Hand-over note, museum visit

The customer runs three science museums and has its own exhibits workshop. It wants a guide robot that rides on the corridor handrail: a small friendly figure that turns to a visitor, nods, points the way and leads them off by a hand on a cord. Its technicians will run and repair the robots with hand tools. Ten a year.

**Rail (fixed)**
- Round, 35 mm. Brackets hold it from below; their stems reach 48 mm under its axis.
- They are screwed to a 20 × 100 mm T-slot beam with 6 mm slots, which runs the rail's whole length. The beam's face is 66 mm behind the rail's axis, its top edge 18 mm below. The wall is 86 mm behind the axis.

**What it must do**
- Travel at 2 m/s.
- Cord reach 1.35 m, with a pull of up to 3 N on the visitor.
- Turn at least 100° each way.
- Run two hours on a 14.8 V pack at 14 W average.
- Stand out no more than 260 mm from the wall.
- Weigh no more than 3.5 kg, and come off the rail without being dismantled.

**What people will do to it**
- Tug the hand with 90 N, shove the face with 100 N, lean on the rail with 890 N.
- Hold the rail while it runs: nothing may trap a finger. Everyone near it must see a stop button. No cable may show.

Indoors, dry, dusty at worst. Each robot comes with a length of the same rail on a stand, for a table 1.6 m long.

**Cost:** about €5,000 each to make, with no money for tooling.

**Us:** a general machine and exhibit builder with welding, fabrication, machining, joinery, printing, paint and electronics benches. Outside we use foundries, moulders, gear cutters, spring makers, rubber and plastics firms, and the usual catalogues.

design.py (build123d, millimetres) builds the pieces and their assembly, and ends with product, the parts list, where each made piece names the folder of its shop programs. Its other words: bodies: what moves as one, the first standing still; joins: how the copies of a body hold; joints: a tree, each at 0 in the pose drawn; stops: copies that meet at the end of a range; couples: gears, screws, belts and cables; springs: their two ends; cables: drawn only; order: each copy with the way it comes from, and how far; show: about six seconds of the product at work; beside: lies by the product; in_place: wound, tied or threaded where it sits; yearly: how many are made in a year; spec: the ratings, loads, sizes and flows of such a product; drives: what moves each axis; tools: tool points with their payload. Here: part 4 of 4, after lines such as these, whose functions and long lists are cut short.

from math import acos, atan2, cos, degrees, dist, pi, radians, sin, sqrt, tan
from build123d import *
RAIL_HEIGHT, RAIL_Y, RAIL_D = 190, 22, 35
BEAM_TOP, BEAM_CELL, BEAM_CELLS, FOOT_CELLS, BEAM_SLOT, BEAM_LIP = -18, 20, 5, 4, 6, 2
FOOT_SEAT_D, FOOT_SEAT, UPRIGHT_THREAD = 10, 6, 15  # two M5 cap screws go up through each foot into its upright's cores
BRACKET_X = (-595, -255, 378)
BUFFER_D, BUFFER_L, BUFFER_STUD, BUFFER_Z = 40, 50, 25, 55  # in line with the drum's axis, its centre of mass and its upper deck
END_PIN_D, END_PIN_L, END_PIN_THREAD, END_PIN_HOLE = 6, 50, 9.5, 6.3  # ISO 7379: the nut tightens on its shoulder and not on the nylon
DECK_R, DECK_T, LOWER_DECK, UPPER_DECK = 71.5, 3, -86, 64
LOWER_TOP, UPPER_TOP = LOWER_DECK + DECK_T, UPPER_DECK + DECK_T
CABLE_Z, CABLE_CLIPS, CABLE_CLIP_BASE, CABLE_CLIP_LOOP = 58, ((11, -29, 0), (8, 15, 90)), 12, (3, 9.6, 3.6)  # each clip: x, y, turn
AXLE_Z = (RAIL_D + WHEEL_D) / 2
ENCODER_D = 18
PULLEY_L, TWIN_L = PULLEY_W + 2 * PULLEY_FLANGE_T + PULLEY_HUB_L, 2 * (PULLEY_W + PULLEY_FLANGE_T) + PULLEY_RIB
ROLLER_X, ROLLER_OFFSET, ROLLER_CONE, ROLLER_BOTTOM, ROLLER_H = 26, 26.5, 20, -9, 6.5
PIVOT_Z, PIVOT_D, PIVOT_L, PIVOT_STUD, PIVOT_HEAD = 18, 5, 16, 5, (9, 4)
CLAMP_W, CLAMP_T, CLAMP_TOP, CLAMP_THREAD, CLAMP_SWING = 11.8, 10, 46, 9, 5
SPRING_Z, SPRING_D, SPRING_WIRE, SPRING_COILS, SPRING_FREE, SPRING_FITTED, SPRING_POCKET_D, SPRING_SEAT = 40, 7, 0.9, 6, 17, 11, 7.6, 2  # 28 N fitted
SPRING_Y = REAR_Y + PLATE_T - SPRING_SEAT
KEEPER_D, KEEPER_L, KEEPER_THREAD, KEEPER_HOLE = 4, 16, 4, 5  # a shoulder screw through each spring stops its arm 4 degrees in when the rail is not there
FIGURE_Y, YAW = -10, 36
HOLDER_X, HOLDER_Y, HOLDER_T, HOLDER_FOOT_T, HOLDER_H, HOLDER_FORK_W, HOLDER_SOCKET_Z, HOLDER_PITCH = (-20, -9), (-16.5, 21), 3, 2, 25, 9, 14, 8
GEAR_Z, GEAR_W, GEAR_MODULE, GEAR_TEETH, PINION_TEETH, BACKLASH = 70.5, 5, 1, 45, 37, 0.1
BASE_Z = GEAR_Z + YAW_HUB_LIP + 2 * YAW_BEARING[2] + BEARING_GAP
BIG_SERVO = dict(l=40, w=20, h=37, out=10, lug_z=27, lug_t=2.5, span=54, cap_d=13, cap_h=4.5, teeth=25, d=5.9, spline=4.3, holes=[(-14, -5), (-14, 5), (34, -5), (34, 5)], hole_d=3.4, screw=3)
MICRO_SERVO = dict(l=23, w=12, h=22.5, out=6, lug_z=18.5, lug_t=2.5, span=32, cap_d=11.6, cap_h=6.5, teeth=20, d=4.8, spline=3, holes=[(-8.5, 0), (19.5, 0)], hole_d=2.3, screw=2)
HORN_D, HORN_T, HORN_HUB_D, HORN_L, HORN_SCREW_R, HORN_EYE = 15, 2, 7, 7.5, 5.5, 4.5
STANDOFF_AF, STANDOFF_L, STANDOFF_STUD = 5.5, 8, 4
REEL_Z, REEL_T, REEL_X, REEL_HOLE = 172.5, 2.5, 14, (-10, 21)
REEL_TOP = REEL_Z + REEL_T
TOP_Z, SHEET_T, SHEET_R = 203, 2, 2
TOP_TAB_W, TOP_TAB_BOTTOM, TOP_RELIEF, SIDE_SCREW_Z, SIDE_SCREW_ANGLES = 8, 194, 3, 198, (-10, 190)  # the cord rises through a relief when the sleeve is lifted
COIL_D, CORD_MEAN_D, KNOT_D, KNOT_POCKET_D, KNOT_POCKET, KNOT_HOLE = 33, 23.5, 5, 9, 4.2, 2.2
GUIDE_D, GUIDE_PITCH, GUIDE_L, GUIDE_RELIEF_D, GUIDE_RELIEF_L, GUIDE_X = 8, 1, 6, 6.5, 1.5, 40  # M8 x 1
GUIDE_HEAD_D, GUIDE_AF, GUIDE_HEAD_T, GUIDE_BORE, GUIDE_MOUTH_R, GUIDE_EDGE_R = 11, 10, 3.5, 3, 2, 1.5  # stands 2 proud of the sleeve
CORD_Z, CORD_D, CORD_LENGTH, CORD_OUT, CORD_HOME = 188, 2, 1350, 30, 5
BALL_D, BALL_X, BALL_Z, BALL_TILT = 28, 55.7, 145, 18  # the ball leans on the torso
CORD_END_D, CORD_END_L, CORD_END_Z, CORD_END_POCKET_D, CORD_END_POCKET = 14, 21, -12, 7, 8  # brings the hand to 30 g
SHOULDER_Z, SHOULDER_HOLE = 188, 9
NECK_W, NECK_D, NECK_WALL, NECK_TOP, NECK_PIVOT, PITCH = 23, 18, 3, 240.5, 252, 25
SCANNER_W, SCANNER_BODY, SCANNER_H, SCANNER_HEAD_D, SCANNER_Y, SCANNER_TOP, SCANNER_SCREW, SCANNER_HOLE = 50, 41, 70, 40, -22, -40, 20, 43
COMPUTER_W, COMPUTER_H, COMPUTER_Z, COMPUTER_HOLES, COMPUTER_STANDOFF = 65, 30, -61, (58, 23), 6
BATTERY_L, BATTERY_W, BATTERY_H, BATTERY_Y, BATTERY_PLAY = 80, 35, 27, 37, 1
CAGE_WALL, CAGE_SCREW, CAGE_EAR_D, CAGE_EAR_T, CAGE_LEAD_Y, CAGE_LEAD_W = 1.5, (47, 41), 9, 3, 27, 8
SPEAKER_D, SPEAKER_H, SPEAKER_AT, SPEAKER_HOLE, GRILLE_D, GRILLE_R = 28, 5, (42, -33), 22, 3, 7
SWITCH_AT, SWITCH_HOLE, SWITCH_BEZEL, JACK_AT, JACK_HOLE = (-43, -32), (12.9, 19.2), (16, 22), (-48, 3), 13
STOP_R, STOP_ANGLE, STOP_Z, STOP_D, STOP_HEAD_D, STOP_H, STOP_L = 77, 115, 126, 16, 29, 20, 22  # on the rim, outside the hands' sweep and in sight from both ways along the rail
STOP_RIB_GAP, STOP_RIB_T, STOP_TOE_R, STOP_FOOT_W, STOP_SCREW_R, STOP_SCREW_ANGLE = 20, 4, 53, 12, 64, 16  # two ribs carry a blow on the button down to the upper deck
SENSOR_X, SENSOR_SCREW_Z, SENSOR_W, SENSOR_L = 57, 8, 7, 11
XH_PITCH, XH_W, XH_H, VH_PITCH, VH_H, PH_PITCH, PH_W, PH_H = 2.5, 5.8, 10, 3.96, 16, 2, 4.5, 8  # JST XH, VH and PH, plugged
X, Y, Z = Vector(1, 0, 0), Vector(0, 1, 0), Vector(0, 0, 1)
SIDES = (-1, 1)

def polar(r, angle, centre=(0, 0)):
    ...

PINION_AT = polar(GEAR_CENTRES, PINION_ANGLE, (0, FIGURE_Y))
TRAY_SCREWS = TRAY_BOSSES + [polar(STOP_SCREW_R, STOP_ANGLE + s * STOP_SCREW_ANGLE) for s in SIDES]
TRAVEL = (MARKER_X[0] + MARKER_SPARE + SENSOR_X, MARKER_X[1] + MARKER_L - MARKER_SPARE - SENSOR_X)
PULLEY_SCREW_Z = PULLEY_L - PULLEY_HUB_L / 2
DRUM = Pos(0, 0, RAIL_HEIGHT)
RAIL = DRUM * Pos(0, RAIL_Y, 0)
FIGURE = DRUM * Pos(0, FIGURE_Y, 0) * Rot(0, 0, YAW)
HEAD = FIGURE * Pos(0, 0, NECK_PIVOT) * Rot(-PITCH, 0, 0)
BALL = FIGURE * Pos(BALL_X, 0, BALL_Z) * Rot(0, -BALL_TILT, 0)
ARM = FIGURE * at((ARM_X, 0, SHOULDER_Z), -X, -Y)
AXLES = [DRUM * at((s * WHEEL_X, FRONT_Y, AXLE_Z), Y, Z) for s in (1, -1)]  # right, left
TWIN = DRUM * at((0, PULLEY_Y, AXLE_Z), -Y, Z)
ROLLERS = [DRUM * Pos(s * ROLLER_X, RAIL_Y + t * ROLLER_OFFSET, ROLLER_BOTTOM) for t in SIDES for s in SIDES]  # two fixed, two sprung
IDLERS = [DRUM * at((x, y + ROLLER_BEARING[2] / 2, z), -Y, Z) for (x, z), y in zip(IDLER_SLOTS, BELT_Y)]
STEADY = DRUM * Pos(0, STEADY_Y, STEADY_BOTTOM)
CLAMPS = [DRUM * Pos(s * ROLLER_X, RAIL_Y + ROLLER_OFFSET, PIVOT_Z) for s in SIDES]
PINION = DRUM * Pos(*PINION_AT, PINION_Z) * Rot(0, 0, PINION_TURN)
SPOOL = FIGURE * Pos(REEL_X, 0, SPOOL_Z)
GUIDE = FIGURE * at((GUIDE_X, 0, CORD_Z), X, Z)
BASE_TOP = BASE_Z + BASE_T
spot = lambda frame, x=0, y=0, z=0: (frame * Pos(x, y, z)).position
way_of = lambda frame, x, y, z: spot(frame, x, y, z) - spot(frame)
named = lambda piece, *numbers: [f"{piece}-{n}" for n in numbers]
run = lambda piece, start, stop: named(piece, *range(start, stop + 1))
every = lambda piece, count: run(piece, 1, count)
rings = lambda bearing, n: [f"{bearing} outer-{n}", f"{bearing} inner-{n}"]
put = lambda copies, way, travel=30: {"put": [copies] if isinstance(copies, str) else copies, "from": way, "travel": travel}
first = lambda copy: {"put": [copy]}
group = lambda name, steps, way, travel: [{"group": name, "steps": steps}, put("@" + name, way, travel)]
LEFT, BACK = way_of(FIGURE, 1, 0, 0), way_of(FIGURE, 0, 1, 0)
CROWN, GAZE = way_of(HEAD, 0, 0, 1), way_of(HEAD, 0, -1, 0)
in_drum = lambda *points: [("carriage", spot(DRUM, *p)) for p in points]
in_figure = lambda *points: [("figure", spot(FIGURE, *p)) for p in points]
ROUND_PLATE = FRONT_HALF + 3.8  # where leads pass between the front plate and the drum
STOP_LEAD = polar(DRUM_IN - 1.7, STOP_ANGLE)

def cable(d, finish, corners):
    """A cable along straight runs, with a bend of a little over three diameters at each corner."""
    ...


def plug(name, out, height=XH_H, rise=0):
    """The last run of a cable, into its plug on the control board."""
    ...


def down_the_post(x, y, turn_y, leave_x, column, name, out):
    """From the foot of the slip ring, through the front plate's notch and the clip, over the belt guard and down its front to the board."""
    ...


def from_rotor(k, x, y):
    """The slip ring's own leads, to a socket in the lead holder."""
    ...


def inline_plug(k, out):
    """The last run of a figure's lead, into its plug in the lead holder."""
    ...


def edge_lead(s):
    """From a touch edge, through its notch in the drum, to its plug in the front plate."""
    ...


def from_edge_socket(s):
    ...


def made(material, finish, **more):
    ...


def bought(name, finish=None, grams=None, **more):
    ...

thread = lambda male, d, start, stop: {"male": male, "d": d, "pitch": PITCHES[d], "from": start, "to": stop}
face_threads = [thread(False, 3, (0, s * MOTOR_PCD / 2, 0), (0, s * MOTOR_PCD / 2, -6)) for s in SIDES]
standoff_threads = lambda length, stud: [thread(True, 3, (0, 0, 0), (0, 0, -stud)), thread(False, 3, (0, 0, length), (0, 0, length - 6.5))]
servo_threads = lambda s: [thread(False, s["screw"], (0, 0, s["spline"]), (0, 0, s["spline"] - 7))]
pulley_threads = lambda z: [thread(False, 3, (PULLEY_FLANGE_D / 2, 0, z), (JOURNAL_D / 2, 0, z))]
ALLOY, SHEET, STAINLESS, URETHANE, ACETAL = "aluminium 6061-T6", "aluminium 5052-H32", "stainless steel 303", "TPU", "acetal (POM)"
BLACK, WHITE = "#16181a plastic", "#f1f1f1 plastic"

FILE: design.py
MADE = {
    "Drum shell": made("PA12", "#1d1d1f plastic"), "Band": made("felt", "#f2b705 felt"), "Half ring": made("PA12", "#452a2a paint"),
    "Top tray": made("PA12", "#f2b705 paint"), "Bottom cover": made("ABS", BLACK),
    "Front plate": made(ALLOY, "aluminium"), "Rear plate": made(ALLOY, "aluminium"), "Upper deck": made(ALLOY, "aluminium"), "Lower deck": made(ALLOY, "aluminium"),
    "Plate spacer": made(ALLOY, "aluminium"), "Drive axle": made(STAINLESS, "stainless steel"),
    "Wheel hub": made(ALLOY, "aluminium"), "Tyre": made(URETHANE, "#c8641e plastic"), "Side roller": made(URETHANE, "#c8641e plastic"), "Steady wheel": made(URETHANE, BLACK),
    "Roller bush": made(STAINLESS, "stainless steel"), "Steady bush": made(STAINLESS, "stainless steel"),
    "Roller bar": made(ALLOY, "aluminium"), "Pivot block": made(ALLOY, "aluminium"), "Clamp arm": made(ALLOY, "aluminium"), "Clamp spring": made("spring steel", "steel"),
    "Yaw post": made(STAINLESS, "stainless steel"), "Yaw hub": made(ALLOY, "aluminium"), "Bearing spacer": made(ALLOY, "aluminium"), "Yaw pinion": made("brass C360", "brass"),
    "Torso sleeve": made(SHEET, "#141615 paint"), "Torso base": made(ALLOY, "aluminium"), "Torso pillar": made(ALLOY, "aluminium"), "Reel plate": made(ALLOY, "aluminium"),
    "Torso top": made(SHEET, "#141615 paint"), "Spool": made(ACETAL, WHITE), "Spool shroud": made("PA12", BLACK),
    "Cord guide": made(ALLOY, "black anodised aluminium", threads=[{"male": True, "d": GUIDE_D, "pitch": GUIDE_PITCH, "from": (0, 0, -GUIDE_RELIEF_L), "to": (0, 0, -GUIDE_L)}]),
    "Shoulder bracket": made(SHEET, "aluminium"), "Right arm": made("acrylic", "#ddd6c4 plastic"), "Right hand": made("PA12", WHITE), "Finger": made("brass C360", "brass"), "Ball hand": made("PA12", WHITE),
    "Neck post": made("PA12", BLACK), "Head yoke": made("PA12", BLACK), "Head bracket": made(SHEET, "aluminium"), "Head shell": made("ABS", "#1b2023 plastic"), "Head floor": made("ABS", BLACK),
    "Eye": made("PA12", "#fff200 paint"), "Smile": made("acrylic", "#f4c542 plastic"),
    "Neck bush": made(STAINLESS, "stainless steel"), "Head plate": made("ABS", BLACK),
    "Scanner bracket": made(SHEET, "aluminium"), "Battery cage": made("PA12", BLACK), "Control board": made("FR4", "green"), "End stop": made("PA12", WHITE),
    "Keel": made("PA12", BLACK), "Front guard": made("PA12", BLACK), "Rear guard": made("PA12", BLACK), "Lead holder": made("PA12", BLACK),
    "Cord end": made(STAINLESS, "stainless steel"), "Service cradle": made("PA12", WHITE),
    "Short idler post": made(STAINLESS, "stainless steel"), "Long idler post": made(STAINLESS, "stainless steel"), "Belt guard": made("PA12", BLACK), "Neck plate": made(ALLOY, "aluminium"),
}
TRAVEL_UNIT = "DC gear motor 26 mm, 15 V 25 W, 5:1, with encoder"
REEL_UNIT = "DC gear motor 25 mm, 15 V 20 W, 5:1, 2000 rpm at no load, with optical encoder"
YAW_UNIT, MICRO_UNIT = "standard servo 40 x 20 x 37, 300 deg, 5 V 2 A, 2.5 N m", "micro servo 23 x 12 x 29, metal gears, 5 V 0.7 A, 0.4 N m"
SLIP_UNIT = "capsule slip ring 12.4 mm, 12 ways of 2 A"
SCREWS = {
    "ISO7380 M5x8": ["Wall screw"], "ISO4762 M5x8": ["Bracket screw"], "ISO4762 M5x25": ["Foot screw"], "ISO7380 M4x20": ["Short idler screw"], "ISO7380 M4x30": ["Long idler screw"],
    "WOOD 3x16": ["Rail screw"], "ISO7380 M4x16": ["Roller screw"], "ISO7380 M4x10": ["Steady screw"], "ISO7380 M4x8": ["Steady bush screw"],
    "ISO7380 M3x5": ["Scanner bracket screw"], "ISO7380 M3x10": ["Motor screw", "Spacer screw", "Holder screw", "Neck screw"], "ISO7380 M3x14": ["Bar screw", "Tray screw"], "ISO7380 M3x18": ["Block screw"],
    "ISO7380 M3x6": ["Post screw", "Pinion screw", "Scanner screw", "Cage screw", "Board screw", "Reel screw", "Top screw", "Cheek screw"],
    "ISO7380 M3x8": ["Upper deck screw", "Yaw servo screw", "Lower deck screw", "Cover screw", "Hub screw", "Pillar screw", "Guard screw"],
    "ISO7380 M2.5x5": ["Shoulder bracket screw"], "ISO7380 M2.5x6": ["Shroud screw", "Sensor screw", "Computer screw"],
    "ISO7045 M2x4": ["Sleeve screw"], "ISO7045 M2x5": ["Shoulder servo screw", "Yoke screw", "Head screw"], "ISO7045 M2x8": ["Horn screw", "Arm screw"],
    "TAPPING 2.2x9.5": ["Head servo screw"], "TAPPING 2.2x6.5": ["Head bracket screw"], "ISO4026 M3x5": ["Wheel set screw", "Pulley set screw"], "ISO4026 M3x10": ["Spool set screw"],
    "ISO7089 M3": ["Pinion washer"], "INSERT M3x3": ["Cheek insert"], "INSERT M3x6": ["Neck insert"], "INSERT M2x4": ["Head insert"], "STANDOFF M2.5x6": ["Computer standoff"],
    "BEARING 686": ["Axle bearing outer", "Axle bearing inner"], "BEARING 624": ["Roller bearing outer", "Roller bearing inner"], "BEARING 6903": ["Yaw bearing outer", "Yaw bearing inner"],
    "ISO7380 M4x12": ["Keel screw"], "ISO4032 M5": ["End stop nut"], "ISO4032 M8": ["Buffer nut"], "ISO4035 M8x1": ["Guide nut"], "ISO7089 M8": ["Buffer washer"], "ISO2338 3x8": ["Dowel"],
    "SWITCH rocker": ["Main switch"], "JACK 5.5x2.1": ["Charge socket"],
}
BOUGHT = {
    **{piece: bought(name, "stainless steel" if name.startswith(("ISO7380", "ISO4762")) else None) for name, pieces in SCREWS.items() for piece in pieces},
    "Neck face screw": bought("TAPPING 2.2x6.5", "blackened steel"),
    "Wall beam": bought("aluminium T-slot profile 20 x 100, slot 6", "aluminium", material="aluminium 6063-T6"),
    "Stand foot": bought("aluminium T-slot profile 20 x 80, slot 6, 320 long, with two counterbores and two 5.5 mm holes", "aluminium", material="aluminium 6063-T6"),
    "Stand upright": bought("aluminium T-slot profile 20 x 40, slot 6, 320 long, one end tapped M5", "aluminium", material="aluminium 6063-T6",
                            threads=[thread(False, 5, (0, s * BEAM_CELL / 2, 0), (0, s * BEAM_CELL / 2, UPRIGHT_THREAD)) for s in SIDES]),
    "Stand angle": bought("angle bracket 20 x 20 for T-slot profiles", "aluminium", material="aluminium A380"),
    "Handrail": bought("round wooden handrail 35 mm", "#8a5a26 paint", material="ash"),
    "Rail bracket": bought("handrail wall bracket for a 35 mm rail, three-hole rose, steel S355, made to order", "#b39447 paint", material="steel S355"),
    "Slot nut": bought("T-slot nut M5, slot 6", "zinc steel", 1.5, threads=[thread(False, 5, (0, 0, 1.5), (0, 0, -2))]),
    "Idler nut": bought("T-slot nut M4, slot 6", "zinc steel", 1.6, threads=[thread(False, 4, (0, 0, 1.5), (0, 0, -2))]),
    "Marker tape": bought("reflective tape 50 mm", "#c9b8b0 plastic", 2, material="PET"),
    "Rail buffer": bought("cellular polyurethane buffer 40 x 50 with M8 stud, 22 N/mm", "#d9c9a0 plastic", 55, material=URETHANE, threads=[thread(True, 8, (0, 0, 0), (0, 0, -BUFFER_STUD))]),
    "Travel motor": bought(TRAVEL_UNIT, "steel", 210, threads=face_threads), "Travel motor shaft": bought(TRAVEL_UNIT, "steel", 7),
    "Reel motor": bought(REEL_UNIT, "steel", 175, threads=face_threads), "Reel motor shaft": bought(REEL_UNIT, "steel", 5),
    "Yaw servo": bought(YAW_UNIT, "dark grey plastic", 56), "Yaw servo output": bought(YAW_UNIT, "steel", 1.7, threads=servo_threads(BIG_SERVO)),
    "Micro servo": bought(MICRO_UNIT, BLACK, 15), "Micro servo output": bought(MICRO_UNIT, "brass", 1, threads=servo_threads(MICRO_SERVO)),
    "Servo horn": bought("aluminium disc horn 15 mm, 20-tooth spline", "aluminium", 1.5, threads=[thread(False, 2, (s * HORN_SCREW_R, 0, HORN_L), (s * HORN_SCREW_R, 0, HORN_L - HORN_T)) for s in SIDES]),
    "Pulley": bought("timing pulley 2GT, 20 teeth, bore 6", "aluminium", 6, threads=pulley_threads(PULLEY_SCREW_Z)),
    "Twin pulley": bought("double timing pulley 2GT, 2 x 20 teeth, bore 6", "aluminium", 7, threads=pulley_threads(TWIN_L / 2)),
    "Belt": bought("timing belt 120-2GT-6", "black rubber", 1, material="rubber CR"),
    "Cord": bought("braided polyester cord 2 mm, 1.5 m", "#e08a1e plastic", 4, material="fabric"),
    "Slip ring": bought(SLIP_UNIT, BLACK, 9), "Slip ring rotor": bought(SLIP_UNIT, BLACK, 1),
    "Circlip": bought("circlip DIN 471 17 x 1", "blackened steel", 0.8, material="spring steel", flexible=True),
    "Pivot screw": bought("shoulder screw 5 x 16, M4", "stainless steel", 4.8, threads=[thread(True, 4, (0, 0, 0), (0, 0, -PIVOT_STUD))]),
    "Keeper screw": bought("shoulder screw 4 x 16, M3", "stainless steel", 2.7, threads=[thread(True, 3, (0, 0, 0), (0, 0, -KEEPER_THREAD))]),
    "End stop bolt": bought("shoulder screw 6 x 50, M5", "stainless steel", 15, threads=[thread(True, 5, (0, 0, 0), (0, 0, -END_PIN_THREAD))]),
    "Servo standoff": bought("hex standoff M3 x 8, male and female", "brass", 1.5, threads=standoff_threads(STANDOFF_L, STANDOFF_STUD)),
    "Board standoff": bought("hex standoff M3 x 8, male and female", "brass", 1.5, threads=standoff_threads(STANDOFF_L, STANDOFF_STUD)),
    "Top standoff": bought("hex standoff M3 x 28, male and female", "aluminium", 2.2, threads=standoff_threads(TOP_Z - REEL_TOP, 6)),
    "Scanner": bought("laser scanner Hokuyo URG-04LX-UG01, USB 5 V 0.5 A", BLACK, 160, threads=[thread(False, 3, (s * SCANNER_SCREW, s * SCANNER_SCREW, 0), (s * SCANNER_SCREW, s * SCANNER_SCREW, -6)) for s in SIDES]),
    "Computer": bought("single-board computer 65 x 30 with radio, 5 V 2 W", "green plastic", 12),
    "Battery": bought("lithium battery pack 14.8 V 2 Ah with protection board and thermistor", "blue plastic", 200),
    "Battery pad": bought("self-adhesive foam pad 80 x 35 x 5", "black rubber", 1, material="foam"),
    "Speaker": bought("speaker 28 mm, 8 ohm 1 W", "steel", 6),
    "Stop button": bought("latching stop button 16 mm with 29 mm mushroom head, 1 NC, 3 A, potted with its lead", "red plastic", 18, threads=[{"male": True, "d": STOP_D, "pitch": 1, "from": (0, 0, 0), "to": (0, 0, -8)}]),
    "Stop button nut": bought("locking ring M16 x 1", "black plastic", 1, threads=[{"male": False, "d": STOP_D, "pitch": 1, "from": (0, 0, 0), "to": (0, 0, -4)}]),
    "Grommet": bought("slit push-in cable grommet for a 15 mm hole", "black rubber", 0.5, material="rubber EPDM"),
    "Cable clip": bought("self-adhesive cable clip 12 x 12", WHITE, 0.6, material="PA6"),
    "Limit sensor": bought("reflective photo sensor 5 V", BLACK, 2),
    **{f"{side} touch edge": bought(f"self-adhesive miniature safety edge 5 x 6, 115 long, 8k2 end resistor, lead at the {side.lower()}", "black rubber", 4, material="rubber EPDM") for side in ("Left", "Right")},
    **{piece: bought(f"JST {kind} connector, keyed header with plug", WHITE, grams, material="PA6") for piece, kind, grams in (
        ("Power socket", "VH 2-way 10 A", 1.5), ("Stop socket", "PH 2-way 2 A", 0.3), ("Motor socket", "XH 6-way 3 A", 1), ("Signal socket", "XH 3-way 3 A", 0.5),
        ("Computer socket", "XH 5-way 3 A", 0.8), ("Speaker socket", "XH 2-way 3 A", 0.4), ("Reel socket", "XH 6-way 3 A", 1), ("Servo socket", "XH 3-way 3 A", 0.5),
        ("Edge socket", "XH 3-way 3 A", 0.5), ("Sensor socket", "PH 3-way 2 A", 0.4))},
}
BOARD_SOCKETS = every("Power socket", 2) + every("Motor socket", 2) + every("Signal socket", 3) + every("Sensor socket", 4) + ["Stop socket-1", "Computer socket-1", "Speaker socket-1"]
INLINE_SOCKETS = ["Reel socket-1", *every("Servo socket", 2)]
WHEELS = [("right wheel", "Drive axle-1"), ("left wheel", "Drive axle-2")]
ROLLER_WHEELS = every("Side roller", 4) + ["Steady wheel-1"]
ROLLER_BODIES = ["roller 1", "roller 2", "roller 3", "roller 4", "steady wheel"]
IDLER_SETS = [("right idler", "Short idler", 6), ("left idler", "Long idler", 7)]  # body, post and screw, bearing
roller_fixings = lambda n: [f"Roller bearing inner-{n}", f"Roller bush-{n}", f"Roller screw-{n}"]
roller_group = lambda n: group(ROLLER_BODIES[n - 1] + " with bearing", [first(ROLLER_WHEELS[n - 1]), put(rings("Roller bearing", n), -Z, 10)], -Z, 30)
roller_stud = lambda n: [put(f"Roller bush-{n}", -Z), *roller_group(n), put(f"Roller screw-{n}", -Z)]
end_stop = lambda n, way: [*group(f"end stop {n}", [first(f"End stop-{n}"), put(f"Rail buffer-{n}", -way), put(f"Buffer washer-{n}", way), put(f"Buffer nut-{n}", way), put(f"End stop nut-{n}", Y)], way, 140),
                           put(f"End stop bolt-{n}", -Y, 70)]
CORD_RATIO = pi * CORD_MEAN_D / 360
CORD_RANGE = (CORD_HOME - CORD_OUT, CORD_LENGTH - CORD_OUT)
CORD_EXIT = spot(FIGURE, GUIDE_X + GUIDE_HEAD_T + 1, 0, CORD_Z - CORD_D)

product = {
    "name": "Handrail guide robot",
    "yearly": 10,
    "pieces": {**{name: {"folder": name.lower().replace(" ", "_"), **piece} for name, piece in MADE.items()}, **BOUGHT},
    "bodies": {
        "wall": ["Wall beam-1"],
        "carriage": ["Front plate-1", "Rear plate-1", "Travel motor-1", "Slip ring-1", "Roller bar-1", "Pivot block-1", "Upper deck-1", "Yaw post-1", "Circlip-1", "Yaw servo-1",
                     "Lower deck-1", "Scanner bracket-1", "Scanner-1", "Computer-1", "Battery-1", "Battery cage-1", "Speaker-1", "Main switch-1", "Charge socket-1", "Control board-1",
                     "Drum shell-1", "Half ring-1", "Top tray-1", "Stop button-1", "Stop button nut-1", "Bottom cover-1", "Steady bush-1", "Steady screw-1", "Steady bush screw-1", "Roller bearing inner-5",
                     "Keel-1", "Front guard-1", "Rear guard-1", "Belt guard-1", "Left touch edge-1", "Right touch edge-1", "Battery pad-1", "Grommet-1", *roller_fixings(1), *roller_fixings(2), *BOARD_SOCKETS,
                     *[copy for _, kind, n in IDLER_SETS for copy in (f"{kind} post-1", f"{kind} screw-1", f"Roller bearing inner-{n}")],
                     *[copy for piece, count in {
                         "Plate spacer": 2, "Spacer screw": 4, "Axle bearing outer": 4, "Motor screw": 2, "Bar screw": 2, "Block screw": 2, "Pivot screw": 2, "Clamp spring": 2,
                         "Belt": 2, "Dowel": 4, "Keeper screw": 2, "Keel screw": 2, "Guard screw": 6, "Idler nut": 2, "Edge socket": 2, "Cable clip": 2,
                         "Limit sensor": 2, "Sensor screw": 4, "Upper deck screw": 8, "Post screw": 4, "Yaw bearing inner": 2, "Servo standoff": 4, "Yaw servo screw": 4,
                         "Lower deck screw": 4, "Scanner bracket screw": 4, "Scanner screw": 2, "Computer standoff": 4, "Computer screw": 4, "Cage screw": 2, "Board standoff": 4,
                         "Board screw": 4, "Band": 2, "Tray screw": len(TRAY_SCREWS), "Cover screw": 4}.items() for copy in every(piece, count)]],
        **{body: [axle, *[f"{piece}-{n}" for piece in ("Wheel hub", "Tyre", "Wheel set screw", "Pulley", "Pulley set screw")], *named("Axle bearing inner", n, n + 2)] for n, (body, axle) in enumerate(WHEELS, 1)},
        "travel rotor": ["Travel motor shaft-1", "Twin pulley-1", "Pulley set screw-3"],
        **{f"clamp {n}": [f"Clamp arm-{n}", *roller_fixings(n + 2)] for n in (1, 2)},
        **{body: [wheel, f"Roller bearing outer-{n}"] for n, (body, wheel) in enumerate(zip(ROLLER_BODIES, ROLLER_WHEELS), 1)},
        **{body: [f"Roller bearing outer-{n}"] for body, _, n in IDLER_SETS},
        "yaw pinion": ["Yaw servo output-1", "Yaw pinion-1", "Pinion washer-1", "Pinion screw-1"],
        "figure": ["Yaw hub-1", "Bearing spacer-1", "Torso base-1", "Reel plate-1", "Reel motor-1", "Spool shroud-1", "Cord guide-1", "Guide nut-1", "Shoulder bracket-1", "Torso top-1", "Torso sleeve-1", "Neck post-1", "Neck bush-1", "Cheek insert-1", "Cheek screw-1", "Grommet-2",
                   "Slip ring rotor-1", "Lead holder-1", "Neck plate-1", "Neck face screw-1", *INLINE_SOCKETS, *named("Dowel", 5, 6),
                   *[copy for piece, count in {
                       "Yaw bearing outer": 2, "Hub screw": 2, "Holder screw": 2, "Torso pillar": 4, "Pillar screw": 4, "Reel screw": 2, "Shroud screw": 4, "Shoulder bracket screw": 2, "Micro servo": 2,
                       "Shoulder servo screw": 2, "Top standoff": 4, "Top screw": 4, "Sleeve screw": 2, "Neck insert": 4, "Neck screw": 4, "Head servo screw": 2}.items() for copy in every(piece, count)]],
        "spool": ["Reel motor shaft-1", "Spool-1", "Spool set screw-1", "Cord-1"],
        "ball hand": ["Ball hand-1", "Cord end-1"],
        "right arm": ["Micro servo output-1", "Servo horn-1", "Horn screw-1", "Right arm-1", "Right hand-1", "Finger-1", *every("Arm screw", 2)],
        "head": ["Micro servo output-2", "Servo horn-2", "Horn screw-2", "Head yoke-1", "Head bracket-1", "Head floor-1", "Head shell-1", "Head plate-1", "Smile-1",
                 *[copy for piece in ("Yoke screw", "Head bracket screw", "Head insert", "Head screw", "Eye") for copy in every(piece, 2)]],
    },
    "joins": [
        # Screws into metal go in with thread locker. The 686 inner rings and the 6903 rings are close push fits, held by shoulders, the torso base and the circlip
        *[[f"Axle bearing outer-{n}", plate, "press"] for n, plate in zip((1, 2, 3, 4), ["Front plate-1"] * 2 + ["Rear plate-1"] * 2)],
        *[[f"Axle bearing inner-{n + k}", axle, "press"] for n, (_, axle) in enumerate(WHEELS, 1) for k in (0, 2)],
        *[[f"Tyre-{n}", f"Wheel hub-{n}", "glue"] for n in (1, 2)],
        *[[f"Roller bearing outer-{n}", wheel, "press"] for n, wheel in enumerate(ROLLER_WHEELS, 1)],
        *[[f"Roller bush-{n}", host, "glue"] for n, host in enumerate(["Roller bar-1"] * 2 + every("Clamp arm", 2), 1)],
        *[[f"Yaw bearing {ring}-{n}", seat, "press"] for n in (1, 2) for ring, seat in (("outer", "Yaw hub-1"), ("inner", "Yaw post-1"))],
        # The standoffs are self-clinching, and each soldered socket is drawn with its plug in it
        *[[copy, "Scanner bracket-1", "press"] for copy in every("Computer standoff", 4)],
        *[[copy, "Control board-1", "solder"] for copy in BOARD_SOCKETS],
        *[[copy, "Drum shell-1", "glue"] for copy in ("Band-1", "Band-2", "Half ring-1", "Left touch edge-1", "Right touch edge-1")],
        *[[copy, "Head shell-1", "glue"] for copy in ("Head floor-1", "Head plate-1", "Eye-1", "Eye-2", "Smile-1")],
        # The brass inserts are knurled and melted in
        ["Cheek insert-1", "Neck post-1", "press"],
        *[[copy, "Neck post-1", "press"] for copy in every("Neck insert", 4)], *[[copy, "Head floor-1", "press"] for copy in every("Head insert", 2)],
        *[[copy, "Handrail-1", "glue"] for copy in every("Marker tape", 2)],
        *[[copy, host, "press"] for copy, host in zip(every("Dowel", 6), ["Front plate-1"] * 2 + ["Rear plate-1"] * 2 + ["Yaw hub-1"] * 2)],
        ["Grommet-1", "Upper deck-1", "press"], ["Grommet-2", "Reel plate-1", "press"], ["Battery pad-1", "Lower deck-1", "glue"], ["Slip ring-1", "Yaw post-1", "glue"],
        *[[copy, "Upper deck-1", "glue"] for copy in every("Cable clip", 2)], *[[copy, "Lead holder-1", "glue"] for copy in INLINE_SOCKETS],
        *[[copy, "Front plate-1", "glue"] for copy in every("Edge socket", 2)],
        # The knot holds the cord end, and the cord end the ball: neither comes off under 90 N, even if the glue fails.
        ["Cord end-1", "Ball hand-1", "glue"],
        ["Circlip-1", "Yaw post-1", "snap"], ["Speaker-1", "Lower deck-1", "glue"], ["Main switch-1", "Lower deck-1", "snap"], ["Guide nut-1", "Spool shroud-1", "glue"],
        ["Cord-1", "Spool-1", "linked"], ["Right hand-1", "Right arm-1", "glue"], ["Finger-1", "Right arm-1", "glue"],
    ],
    "joints": [
        {"name": "travel", "type": "slide", "on": "wall", "moves": "carriage", "at": spot(RAIL), "axis": X, "range": TRAVEL},
        *[{"name": body, "type": "hinge", "on": "carriage", "moves": body, "at": spot(place), "axis": Y} for (body, _), place in zip(WHEELS, AXLES)],
        {"name": "travel rotor", "type": "hinge", "on": "carriage", "moves": "travel rotor", "at": spot(TWIN), "axis": Y},
        *[{"name": body, "type": "hinge", "on": "carriage", "moves": body, "at": spot(place), "axis": Y} for (body, *_), place in zip(IDLER_SETS, IDLERS)],
        # The range is the swing with the rail in place, until the arm meets the plate; off the rail it swings 4 degrees further in, to its keeper screw
        *[{"name": f"clamp {n}", "type": "hinge", "on": "carriage", "moves": f"clamp {n}", "at": spot(place), "axis": X, "range": [0, CLAMP_SWING]} for n, place in enumerate(CLAMPS, 1)],
        *[{"name": body, "type": "hinge", "on": on, "moves": body, "at": spot(place), "axis": Z}
          for body, on, place in zip(ROLLER_BODIES, ("carriage", "carriage", "clamp 1", "clamp 2", "carriage"), ROLLERS + [STEADY])],
        {"name": "body yaw", "type": "hinge", "on": "carriage", "moves": "figure", "at": spot(FIGURE, z=BASE_Z), "axis": Z, "range": [-120 - YAW, 120 - YAW]},
        {"name": "yaw pinion", "type": "hinge", "on": "carriage", "moves": "yaw pinion", "at": spot(PINION), "axis": Z},
        {"name": "right shoulder", "type": "hinge", "on": "figure", "moves": "right arm", "at": spot(ARM), "axis": -LEFT, "range": [-120, 30]},
        {"name": "head pitch", "type": "hinge", "on": "figure", "moves": "head", "at": spot(HEAD), "axis": -LEFT, "range": [-25 - PITCH, 25 - PITCH]},
        {"name": "cord reel", "type": "hinge", "on": "figure", "moves": "spool", "at": spot(SPOOL), "axis": Z, "range": [round(end / CORD_RATIO) for end in CORD_RANGE]},
        {"name": "cord", "type": "cord", "on": "figure", "moves": "ball hand", "at": spot(FIGURE, BALL_X, 0, CORD_Z), "axis": -Z, "range": CORD_RANGE},
    ],
    # From 2 m/s a buffer takes the robot's 5.9 J in 23 mm, with 510 N on its bolt.
    "stops": [{"joint": "travel", "at": end, "between": ["Band-2", f"Rail buffer-{n}"]} for n, end in enumerate(TRAVEL, 1)],
    "couples": [
        {"follows": "right wheel", "drive": "travel", "friction": True, "between": ["Tyre-1", "Handrail-1"]},
        *[{"follows": body, "drive": "travel", "friction": True, "between": [wheel, track]} for body, wheel, track in zip(ROLLER_BODIES, ROLLER_WHEELS, ["Handrail-1"] * 4 + ["Wall beam-1"])],
        # Each belt is set to 15 N a span by sliding its idler down, and the idler's screw clamps it there.
        {"follows": "travel rotor", "drive": "right wheel", "between": ["Twin pulley-1", "Pulley-1"], "belt": "Belt-1"},
        {"follows": "left wheel", "drive": "travel rotor", "between": ["Pulley-2", "Twin pulley-1"], "belt": "Belt-2"},
        *[{"follows": body, "drive": "travel rotor", "between": [f"Roller bearing outer-{n}", "Twin pulley-1"], "belt": f"Belt-{k}", "crossed": True} for k, (body, _, n) in enumerate(IDLER_SETS, 1)],
        {"follows": "yaw pinion", "drive": "body yaw", "ratio": -GEAR_TEETH / PINION_TEETH, "between": ["Yaw pinion-1", "Yaw hub-1"]},
        {"follows": "cord", "drive": "cord reel", "ratio": CORD_RATIO, "drum": "Spool-1"},
    ],
    "springs": [{"copy": f"Clamp spring-{n}", "from": ["carriage", spot(DRUM, s * ROLLER_X, SPRING_Y, SPRING_Z)], "to": [f"clamp {n}", spot(DRUM, s * ROLLER_X, SPRING_Y + SPRING_FITTED, SPRING_Z)]}
                for n, s in enumerate(SIDES, 1)],
    # Travel: 0.04 N m x 5 x 0.85 on a 20 mm radius is 8.5 N; 4800 rpm gives 2 m/s. Yaw: 2.5 N m stall x 45 / 37. Reel: 3 N on the full spool's 15.5 mm radius is 0.047 N m.
    # The springs pull both driven wheels down with 33 N and the weight adds 29: at a friction of 0.5 that is 31 N of traction, however the cord shares it between them.
    # The scanner sweeps both ways along the rail, 100 below it, so whoever can touch the rail stands in its plane. The robot brakes at 5 m/s2, 0.2 s after a scan.
    # It runs away from the visitor it leads, at 2.4 / s x (1.35 m - their gap): 1.3 m/s at 0.8 m, 2 m/s at 0.5 m, and at rest when the cord is all out.
    # Only people ahead cap it: 2 m/s if they are beyond 2.6 m, 1.3 m/s beyond 2 m, and 0.1 m/s (0.015 J) within 1.2 m, or if anyone is beside it. A touch edge then stops it in 2 mm.
    # Over the last 0.5 m of rail, by the encoder, it keeps to 0.5 m/s and stops in 30 mm; the tapes give 45 mm and stay seen to the buffers.
    # The reel's current holds the pull to 3 N, and its bridge's shunt holds the driving torque to 0.07 N m. The hand's 0.3 N of weight keeps the turns tight, and draws the cord out.
    # The reel's motor has a fast winding: its back-EMF stays under the pack's voltage when a visitor walks off with the hand, so it does not brake the cord.
    "drives": [
        {"joint": "travel", "by": ["Travel motor-1", "Travel motor shaft-1"], "rated": 8.5, "peak": 14, "speed": 2000},
        {"joint": "body yaw", "by": ["Yaw servo-1", "Yaw servo output-1"], "rated": 1.0, "peak": 2.8, "speed": 120},
        {"joint": "right shoulder", "by": ["Micro servo-1", "Micro servo output-1"], "rated": 0.2, "peak": 0.4, "speed": 180},
        {"joint": "head pitch", "by": ["Micro servo-2", "Micro servo output-2"], "rated": 0.2, "peak": 0.4, "speed": 120},
        {"joint": "cord reel", "by": ["Reel motor-1", "Reel motor shaft-1"], "rated": 0.06, "peak": 0.07, "speed": round(1000 / CORD_RATIO)},
    ],
    "tools": [{"on": "Ball hand-1", "at": spot(BALL), "payload_kg": 0.3}],

    # Supply: the 14.8 V 2 Ah pack, through the board's 7 A fuse and the main switch (6 A peak); the charge socket goes to the pack's own protection board.
    # Logic rail, 5 V 3 A: the controller, amplifier and speaker, both encoders, the limit sensors, the touch edges (each on an analogue input, which also sees a broken lead), the relay's coil, and by the link cable the computer and its USB scanner.
    # Drive rail, 14.8 V 5.3 A peak, behind the 8 A relay: two DRV8870 bridges with shunts (travel 2.8 A, reel 1.16 A), each by one six-core cable with its encoder's cores, pinned alike.
    # Servo rail, 5 V 5 A, made from the drive rail: yaw 2 A, shoulder and head 0.7 A each, by three-core leads. Reel, shoulder and head pass the yaw axis on the slip ring's twelve ways.
    # The stop button, a reset of the controller or a loss of supply drops the relay: it cuts the drive rail and shorts the travel motor through a resistor, as a brake.
    # At the board the servos have XH plugs, and the limit sensors and touch edges PH plugs: no servo fits their sockets, whose logic rail the stop button leaves live.
    "cables": [
        cable(3.5, "red rubber", in_drum((BATTERY_L / 2, CAGE_LEAD_Y, -66), (55, CAGE_LEAD_Y, -66), (ROUND_PLATE, 4, -66), (ROUND_PLATE, -22, -64), (40, -53.5, -46)) + plug("battery", 12, VH_H)),
        cable(2.4, "red rubber", in_drum((-BATTERY_L / 2, CAGE_LEAD_Y, -62), (-50, CAGE_LEAD_Y, -62), (*JACK_AT, -62), (*JACK_AT, LOWER_DECK + 13))),
        cable(3.5, "red rubber", in_drum((*SWITCH_AT, LOWER_DECK + 17.1), (*SWITCH_AT, -58), (-40, -53.5, -42)) + plug("main switch", 12, VH_H)),
        cable(2.4, "yellow rubber", in_drum((*STOP_LEAD, STOP_Z - STOP_L), (*STOP_LEAD, 71.5), (*polar(STOP_TOE_R - 8, STOP_ANGLE), 71.5), (-52, 24, 71.5), (-43, -45, 71.5), (-43, -45, 50), (-45, -47, 30), (-45, -47, 4)) + plug("stop", 13, PH_H)),
        cable(3.5, "black rubber", in_drum((0, 61, AXLE_Z + ENCODER_D / 2), (0, 61, CABLE_Z), (8, 32, CABLE_Z), (8, -22, CABLE_Z), (39, -22, CABLE_Z), (49, -48.5, CABLE_Z), (49, -48.5, 30)) + plug("travel", 11.4)),
        cable(3, "grey rubber", in_figure((REEL_X, -ENCODER_D / 2, 104), (REEL_X, -19, 104), (-36.5, -19, BASE_TOP + HOLDER_SOCKET_Z)) + inline_plug(0, 9.5)),
        cable(2.2, "brown rubber", in_figure((-11, MICRO_SERVO["out"], SHOULDER_Z), (-11, 19, SHOULDER_Z), (-11, 19, 157), (-34, HOLDER_PITCH, 133)) + inline_plug(1, 7)),
        cable(2.2, "brown rubber", in_figure((-12, 0, NECK_PIVOT - MICRO_SERVO["out"]), (-12, 0, 243), (-7, 0, 237.5), (0, 0, 225), (0, 0, 199), (-7, 21.5, 199), (-7, 21.5, 151), (-34, 2 * HOLDER_PITCH, 127)) + inline_plug(2, 7)),
        *[cable(1.8, "grey rubber", from_rotor(k, *place)) for k, place in enumerate(((-0.6, -1.1), (-1.4, 0.6), (0.5, 1)))],
        cable(3, "grey rubber", down_the_post(-3.2, -1.7, -32, 28, (35, -47), "reel", 10)),
        cable(2.2, "brown rubber", down_the_post(-0.3, 2.6, -28.5, 31, (39.5, -46), "shoulder", 8)), cable(2.2, "brown rubber", down_the_post(2.2, 0.8, -25.5, 34.5, (43.5, -45), "head", 8)),
        cable(2.2, "brown rubber", in_drum((PINION_AT[0] - BIG_SERVO["out"], PINION_AT[1], 30), (-39, PINION_AT[1], 30)) + plug("yaw", 10)),
        *[cable(2, "grey rubber", in_drum((s * (SENSOR_X + SENSOR_W / 2), -4, 0), (s * ROUND_PLATE, -4, 0), (s * ROUND_PLATE, -20, 0), (s * 54, -42, -3)) + plug(name, 10.4, PH_H)) for s, name in zip(SIDES, ("left limit", "right limit"))],
        *[cable(1.8, "grey rubber", edge_lead(s)) for s in SIDES],
        cable(2, "grey rubber", from_edge_socket(-1) + in_drum((-52, -46, -16), (-42, -54, -4)) + plug("left edge", 20.4, PH_H)),
        cable(2, "grey rubber", from_edge_socket(1) + in_drum((52, -46, -16), (42, -54, -8)) + plug("right edge", 20.4, PH_H)),
        cable(3, "grey rubber", in_drum((4, -57.7, COMPUTER_Z + COMPUTER_H / 2)) + plug("computer", 22.1)),
        cable(3, "black rubber", in_drum((-SCANNER_W / 2, -26, -52), (-37, -26, -52), (-37, -48, -32), (-18, -57.4, -30), (-18, -57.4, COMPUTER_Z + COMPUTER_H / 2))),
        cable(2, "black rubber", in_drum((39, -37, LOWER_TOP + SPEAKER_H), (39, -37, -40)) + plug("speaker", 12.5)),
        {"d": CORD_D, "finish": "#e08a1e plastic", "through": [
            ["figure", spot(FIGURE, *polar(COIL_D / 2, -45, (REEL_X, 0)), CORD_Z), way_of(FIGURE, *polar(1, 45), 0)], ["figure", spot(FIGURE, GUIDE_X - GUIDE_L, 0, CORD_Z), LEFT],
            ["figure", spot(GUIDE, z=GUIDE_HEAD_T - GUIDE_MOUTH_R), LEFT], ["figure", CORD_EXIT, way_of(FIGURE, 1, 0, -1.5).normalized()],
            *[["ball hand", spot(BALL, z=z), way_of(BALL, 0, 0, -1)] for z in (BALL_D / 2, CORD_END_Z + CORD_END_POCKET)]]},
    ],
    "order": [
        {"put": every("Stand foot", 2)}, put(run("Slot nut", 1, 4), Y, 130), put(every("Stand upright", 2), Z), put(every("Foot screw", 4), -Z, 40), put(run("Slot nut", 9, 12), Z, 330), put(run("Slot nut", 13, 16), Z, 200),
        put(run("Stand angle", 1, 4), -Y), put(run("Wall screw", 1, 4), Z), put(run("Wall screw", 9, 12), -Y),
        put("Wall beam-1", -Y), *[put(copy, X, 1450) for copy in run("Slot nut", 17, 25) + run("Slot nut", 5, 8)],
        put(run("Stand angle", 5, 8), Z), put(run("Wall screw", 5, 8), Z), put(run("Wall screw", 13, 16), -Y),
        put(every("Rail bracket", 3), -Y), put(every("Bracket screw", 9), -Y), put("Handrail-1", Z), put(every("Rail screw", 6), -Z),
        {"put": every("Marker tape", 2), "in_place": "wound"}, *end_stop(1, -X),
        *group("robot", [
            first("Front plate-1"), put(every("Edge socket", 2), Y), put(named("Dowel", 1, 2), Y), put(rings("Axle bearing", 1), Y, 10), put(rings("Axle bearing", 2), Y, 10),
            *group("roller bar set", [first("Roller bar-1"), *roller_stud(1), *roller_stud(2)], Y, 30),
            put(every("Bar screw", 2), -Y), put("Front guard-1", Y), put(named("Guard screw", 1, 2), Y), put(every("Limit sensor", 2), Y), put(every("Sensor screw", 4), Y),
            put(["Travel motor-1", "Travel motor shaft-1"], Y, 40), put(every("Motor screw", 2), -Y),
            *[step for n, (body, axle) in enumerate(WHEELS, 1) for step in group(body + " set", [first(axle), put(f"Wheel hub-{n}", Y, 45), put(f"Tyre-{n}", Y), put(f"Wheel set screw-{n}", Z)], Y, 110)],
            put(every("Plate spacer", 2), Y, 80), put(named("Spacer screw", 1, 2), -Y),
            # The arms are pivoted while their springs are slack; the keeper screws then draw them in.
            *group("rear plate set", [first("Rear plate-1"), put(rings("Axle bearing", 3), -Y, 10), put(rings("Axle bearing", 4), -Y, 10), put(named("Dowel", 3, 4), Y), put("Pivot block-1", Y), put(every("Block screw", 2), Y),
                                      put(every("Clamp spring", 2), Y), put(every("Clamp arm", 2), Y), put("Pivot screw-1", -X), put("Pivot screw-2", X), put(every("Keeper screw", 2), Y)], Y, 45),
            put(named("Spacer screw", 3, 4), Y),
            *roller_stud(3), *roller_stud(4),
            put("Rear guard-1", Y, 40), put(named("Guard screw", 3, 4), Y),
            *group("belt stage", [{"put": [*every("Pulley", 2), "Twin pulley-1"]}, {"put": every("Belt", 2), "in_place": "wound"}], -Y, 30), put(every("Pulley set screw", 3), Z),
            *[{"put": [f"Idler nut-{n}"], "path": [Y * 3, X * 4 * s, Z * 40]} for n, s in ((1, 1), (2, -1))],
            *[put(copies, -Y, 40) for _, kind, n in IDLER_SETS for copies in (f"{kind} post-1", rings("Roller bearing", n), f"{kind} screw-1")],
            put("Belt guard-1", -Y, 40), put(named("Guard screw", 5, 6), -Y),
            put(every("Board standoff", 4), -Y), *group("board set", [first("Control board-1"), put(BOARD_SOCKETS, -Y)], -Y, 30), put(every("Board screw", 4), -Y),
            # The slip ring's plugs go end first down the empty post, before the deck is fitted.
            *group("upper deck set", [first("Upper deck-1"), put("Yaw post-1", Z), put(every("Post screw", 4), -Z), put(["Slip ring-1", "Slip ring rotor-1"], Z), put("Grommet-1", Z), put(every("Cable clip", 2), -Z), put(every("Servo standoff", 4), -Z),
                                      put(["Yaw servo-1", "Yaw servo output-1"], -Z), put(every("Yaw servo screw", 4), -Z)], Z, 50),
            put(every("Upper deck screw", 8), Z),
            *group("yaw hub set", [first("Yaw hub-1"), put(named("Dowel", 5, 6), Z), put(rings("Yaw bearing", 1), Z), put("Bearing spacer-1", Z), put(rings("Yaw bearing", 2), Z)], Z, 30),
            put("Circlip-1", Z), put("Yaw pinion-1", Z), put("Pinion washer-1", Z), put("Pinion screw-1", Z),
            *group("lower deck set", [
                first("Lower deck-1"), put("Main switch-1", -Z), put("Charge socket-1", -Z), put("Speaker-1", Z), put("Steady bush-1", -Z), put("Steady bush screw-1", Z),
                *group("scanner set", [first("Scanner bracket-1"), put(every("Computer standoff", 4), Y, 15), put("Scanner-1", -Z, 50), put(every("Scanner screw", 2), Z)], Z, 50),
                put(every("Scanner bracket screw", 4), Z), put("Computer-1", -Y), put(every("Computer screw", 4), -Y),
                put("Battery pad-1", Z, 50), put("Battery-1", Z, 50), put("Battery cage-1", Z, 50), put(every("Cage screw", 2), Z)], -Z, 60),
            put(every("Lower deck screw", 4), -Z),
            *group("tray set", [first("Top tray-1"), put("Stop button-1", Z, 50), put("Stop button nut-1", -Z, 40)], Z, 50), put(every("Tray screw", len(TRAY_SCREWS)), Z),
            *group("torso frame", [first("Torso base-1"), put(every("Torso pillar", 4), Z), put(every("Pillar screw", 4), -Z)], Z, 30), put(every("Hub screw", 2), Z),
            *group("lead holder set", [first("Lead holder-1"), put(INLINE_SOCKETS, -LEFT)], Z, 30), put(every("Holder screw", 2), Z),
            *group("reel unit", [
                first("Reel plate-1"), put("Grommet-2", Z), put(["Reel motor-1", "Reel motor shaft-1"], -Z), put(every("Reel screw", 2), Z), put("Spool-1", Z), put("Spool set screw-1", LEFT),
                {"put": ["Cord-1"], "in_place": "wound"}, *group("shroud set", [first("Spool shroud-1"), put("Guide nut-1", -LEFT, 10)], Z, 30), put(every("Shroud screw", 4), Z),
                put("Shoulder bracket-1", Z), put(every("Shoulder bracket screw", 2), Z), put(["Micro servo-1", "Micro servo output-1"], Z, 30), put(every("Shoulder servo screw", 2), -LEFT)], Z, 90),
            put(every("Top standoff", 4), Z),
            *group("neck set", [first("Neck post-1"), put(every("Neck insert", 4), -Z), put("Cheek insert-1", -LEFT), put("Neck face screw-1", -BACK), put(["Micro servo-2", "Micro servo output-2"], -BACK, 30), put(every("Head servo screw", 2), LEFT),
                                put("Servo horn-2", LEFT), put("Torso top-1", -Z), put("Neck plate-1", -Z), put(every("Neck screw", 4), -Z)], Z, 30),
            put(every("Top screw", 4), Z), put("Torso sleeve-1", Z, 200),
            *[put(f"Sleeve screw-{n}", way_of(FIGURE, *polar(1, a), 0)) for n, a in enumerate(SIDE_SCREW_ANGLES, 1)],
            # The cord is threaded through the guide, the ball and the cord end, and knotted; the cord end is then drawn up into the ball.
            put("Cord guide-1", LEFT), *group("ball", [first("Ball hand-1"), put("Cord end-1", way_of(BALL, 0, 0, -1))], LEFT, 40),
            put("Servo horn-1", -LEFT), *group("arm set", [first("Right arm-1"), put("Finger-1", Z), put("Right hand-1", -LEFT)], -LEFT, 30), put(every("Arm screw", 2), -LEFT), put("Horn screw-1", -LEFT),
            put("Head yoke-1", GAZE, 40), put(every("Yoke screw", 2), LEFT), put("Horn screw-2", LEFT), put("Neck bush-1", -LEFT), put("Cheek screw-1", -LEFT),
            put("Head bracket-1", GAZE), put(every("Head bracket screw", 2), GAZE),
            *group("head box", [first("Head shell-1"), put("Head plate-1", -CROWN, 130), put("Head floor-1", -CROWN), put(every("Head insert", 2), -CROWN), put(["Eye-1", "Eye-2", "Smile-1"], GAZE)], CROWN, 130),
            put(every("Head screw", 2), -CROWN),
            # One bolt frees an end stop and the robot runs off the rail; seven screws from below then take these off again and bare the belts, rollers, boards and battery.
            *group("drum", [first("Drum shell-1"), put("Band-1", -Z, 40), put("Band-2", Z, 40), put("Half ring-1", -Y, 80), put("Left touch edge-1", -X), put("Right touch edge-1", X)], -Z, 220),
            put("Bottom cover-1", -Z), put(every("Cover screw", 4), -Z), *roller_group(5), put("Steady screw-1", -Z), put("Keel-1", -Z), put(every("Keel screw", 2), -Z),
        ], X, 820),
        *end_stop(2, X), put("Service cradle-1", -Y, 100),
    ],
    "beside": ["Service cradle-1"],
    "show": [
        {"move": {"head pitch": -35, "right shoulder": -90, "cord reel": 170}, "seconds": 1.0},
        {"move": {"head pitch": -10, "cord reel": 80}, "seconds": 0.6},
        {"move": {"right shoulder": 30, "body yaw": 50, "head pitch": -25}, "seconds": 1.0},
        {"move": {"travel": 420, "body yaw": -100, "right shoulder": -20}, "seconds": 1.6},
        {"move": {"travel": -200, "body yaw": 0, "head pitch": 0, "right shoulder": 0, "cord reel": 0}, "seconds": 1.8},
    ],
    # The loads are a pull test on the hand, a shove on the face, and a person who leans on the rail.
    "spec": {"grams": 2500 + 8300, "volts": 14.8, "watts": 14, "run_hours": 2,
             "loads": [{"on": "Cord guide-1", "newtons": 90, "way": -BACK}, {"on": "Head shell-1", "newtons": 100, "way": Y}, {"on": "Handrail-1", "newtons": 890, "way": -Z, "at": spot(RAIL, BRACKET_X[2], 0, RAIL_D / 2)}]},
}
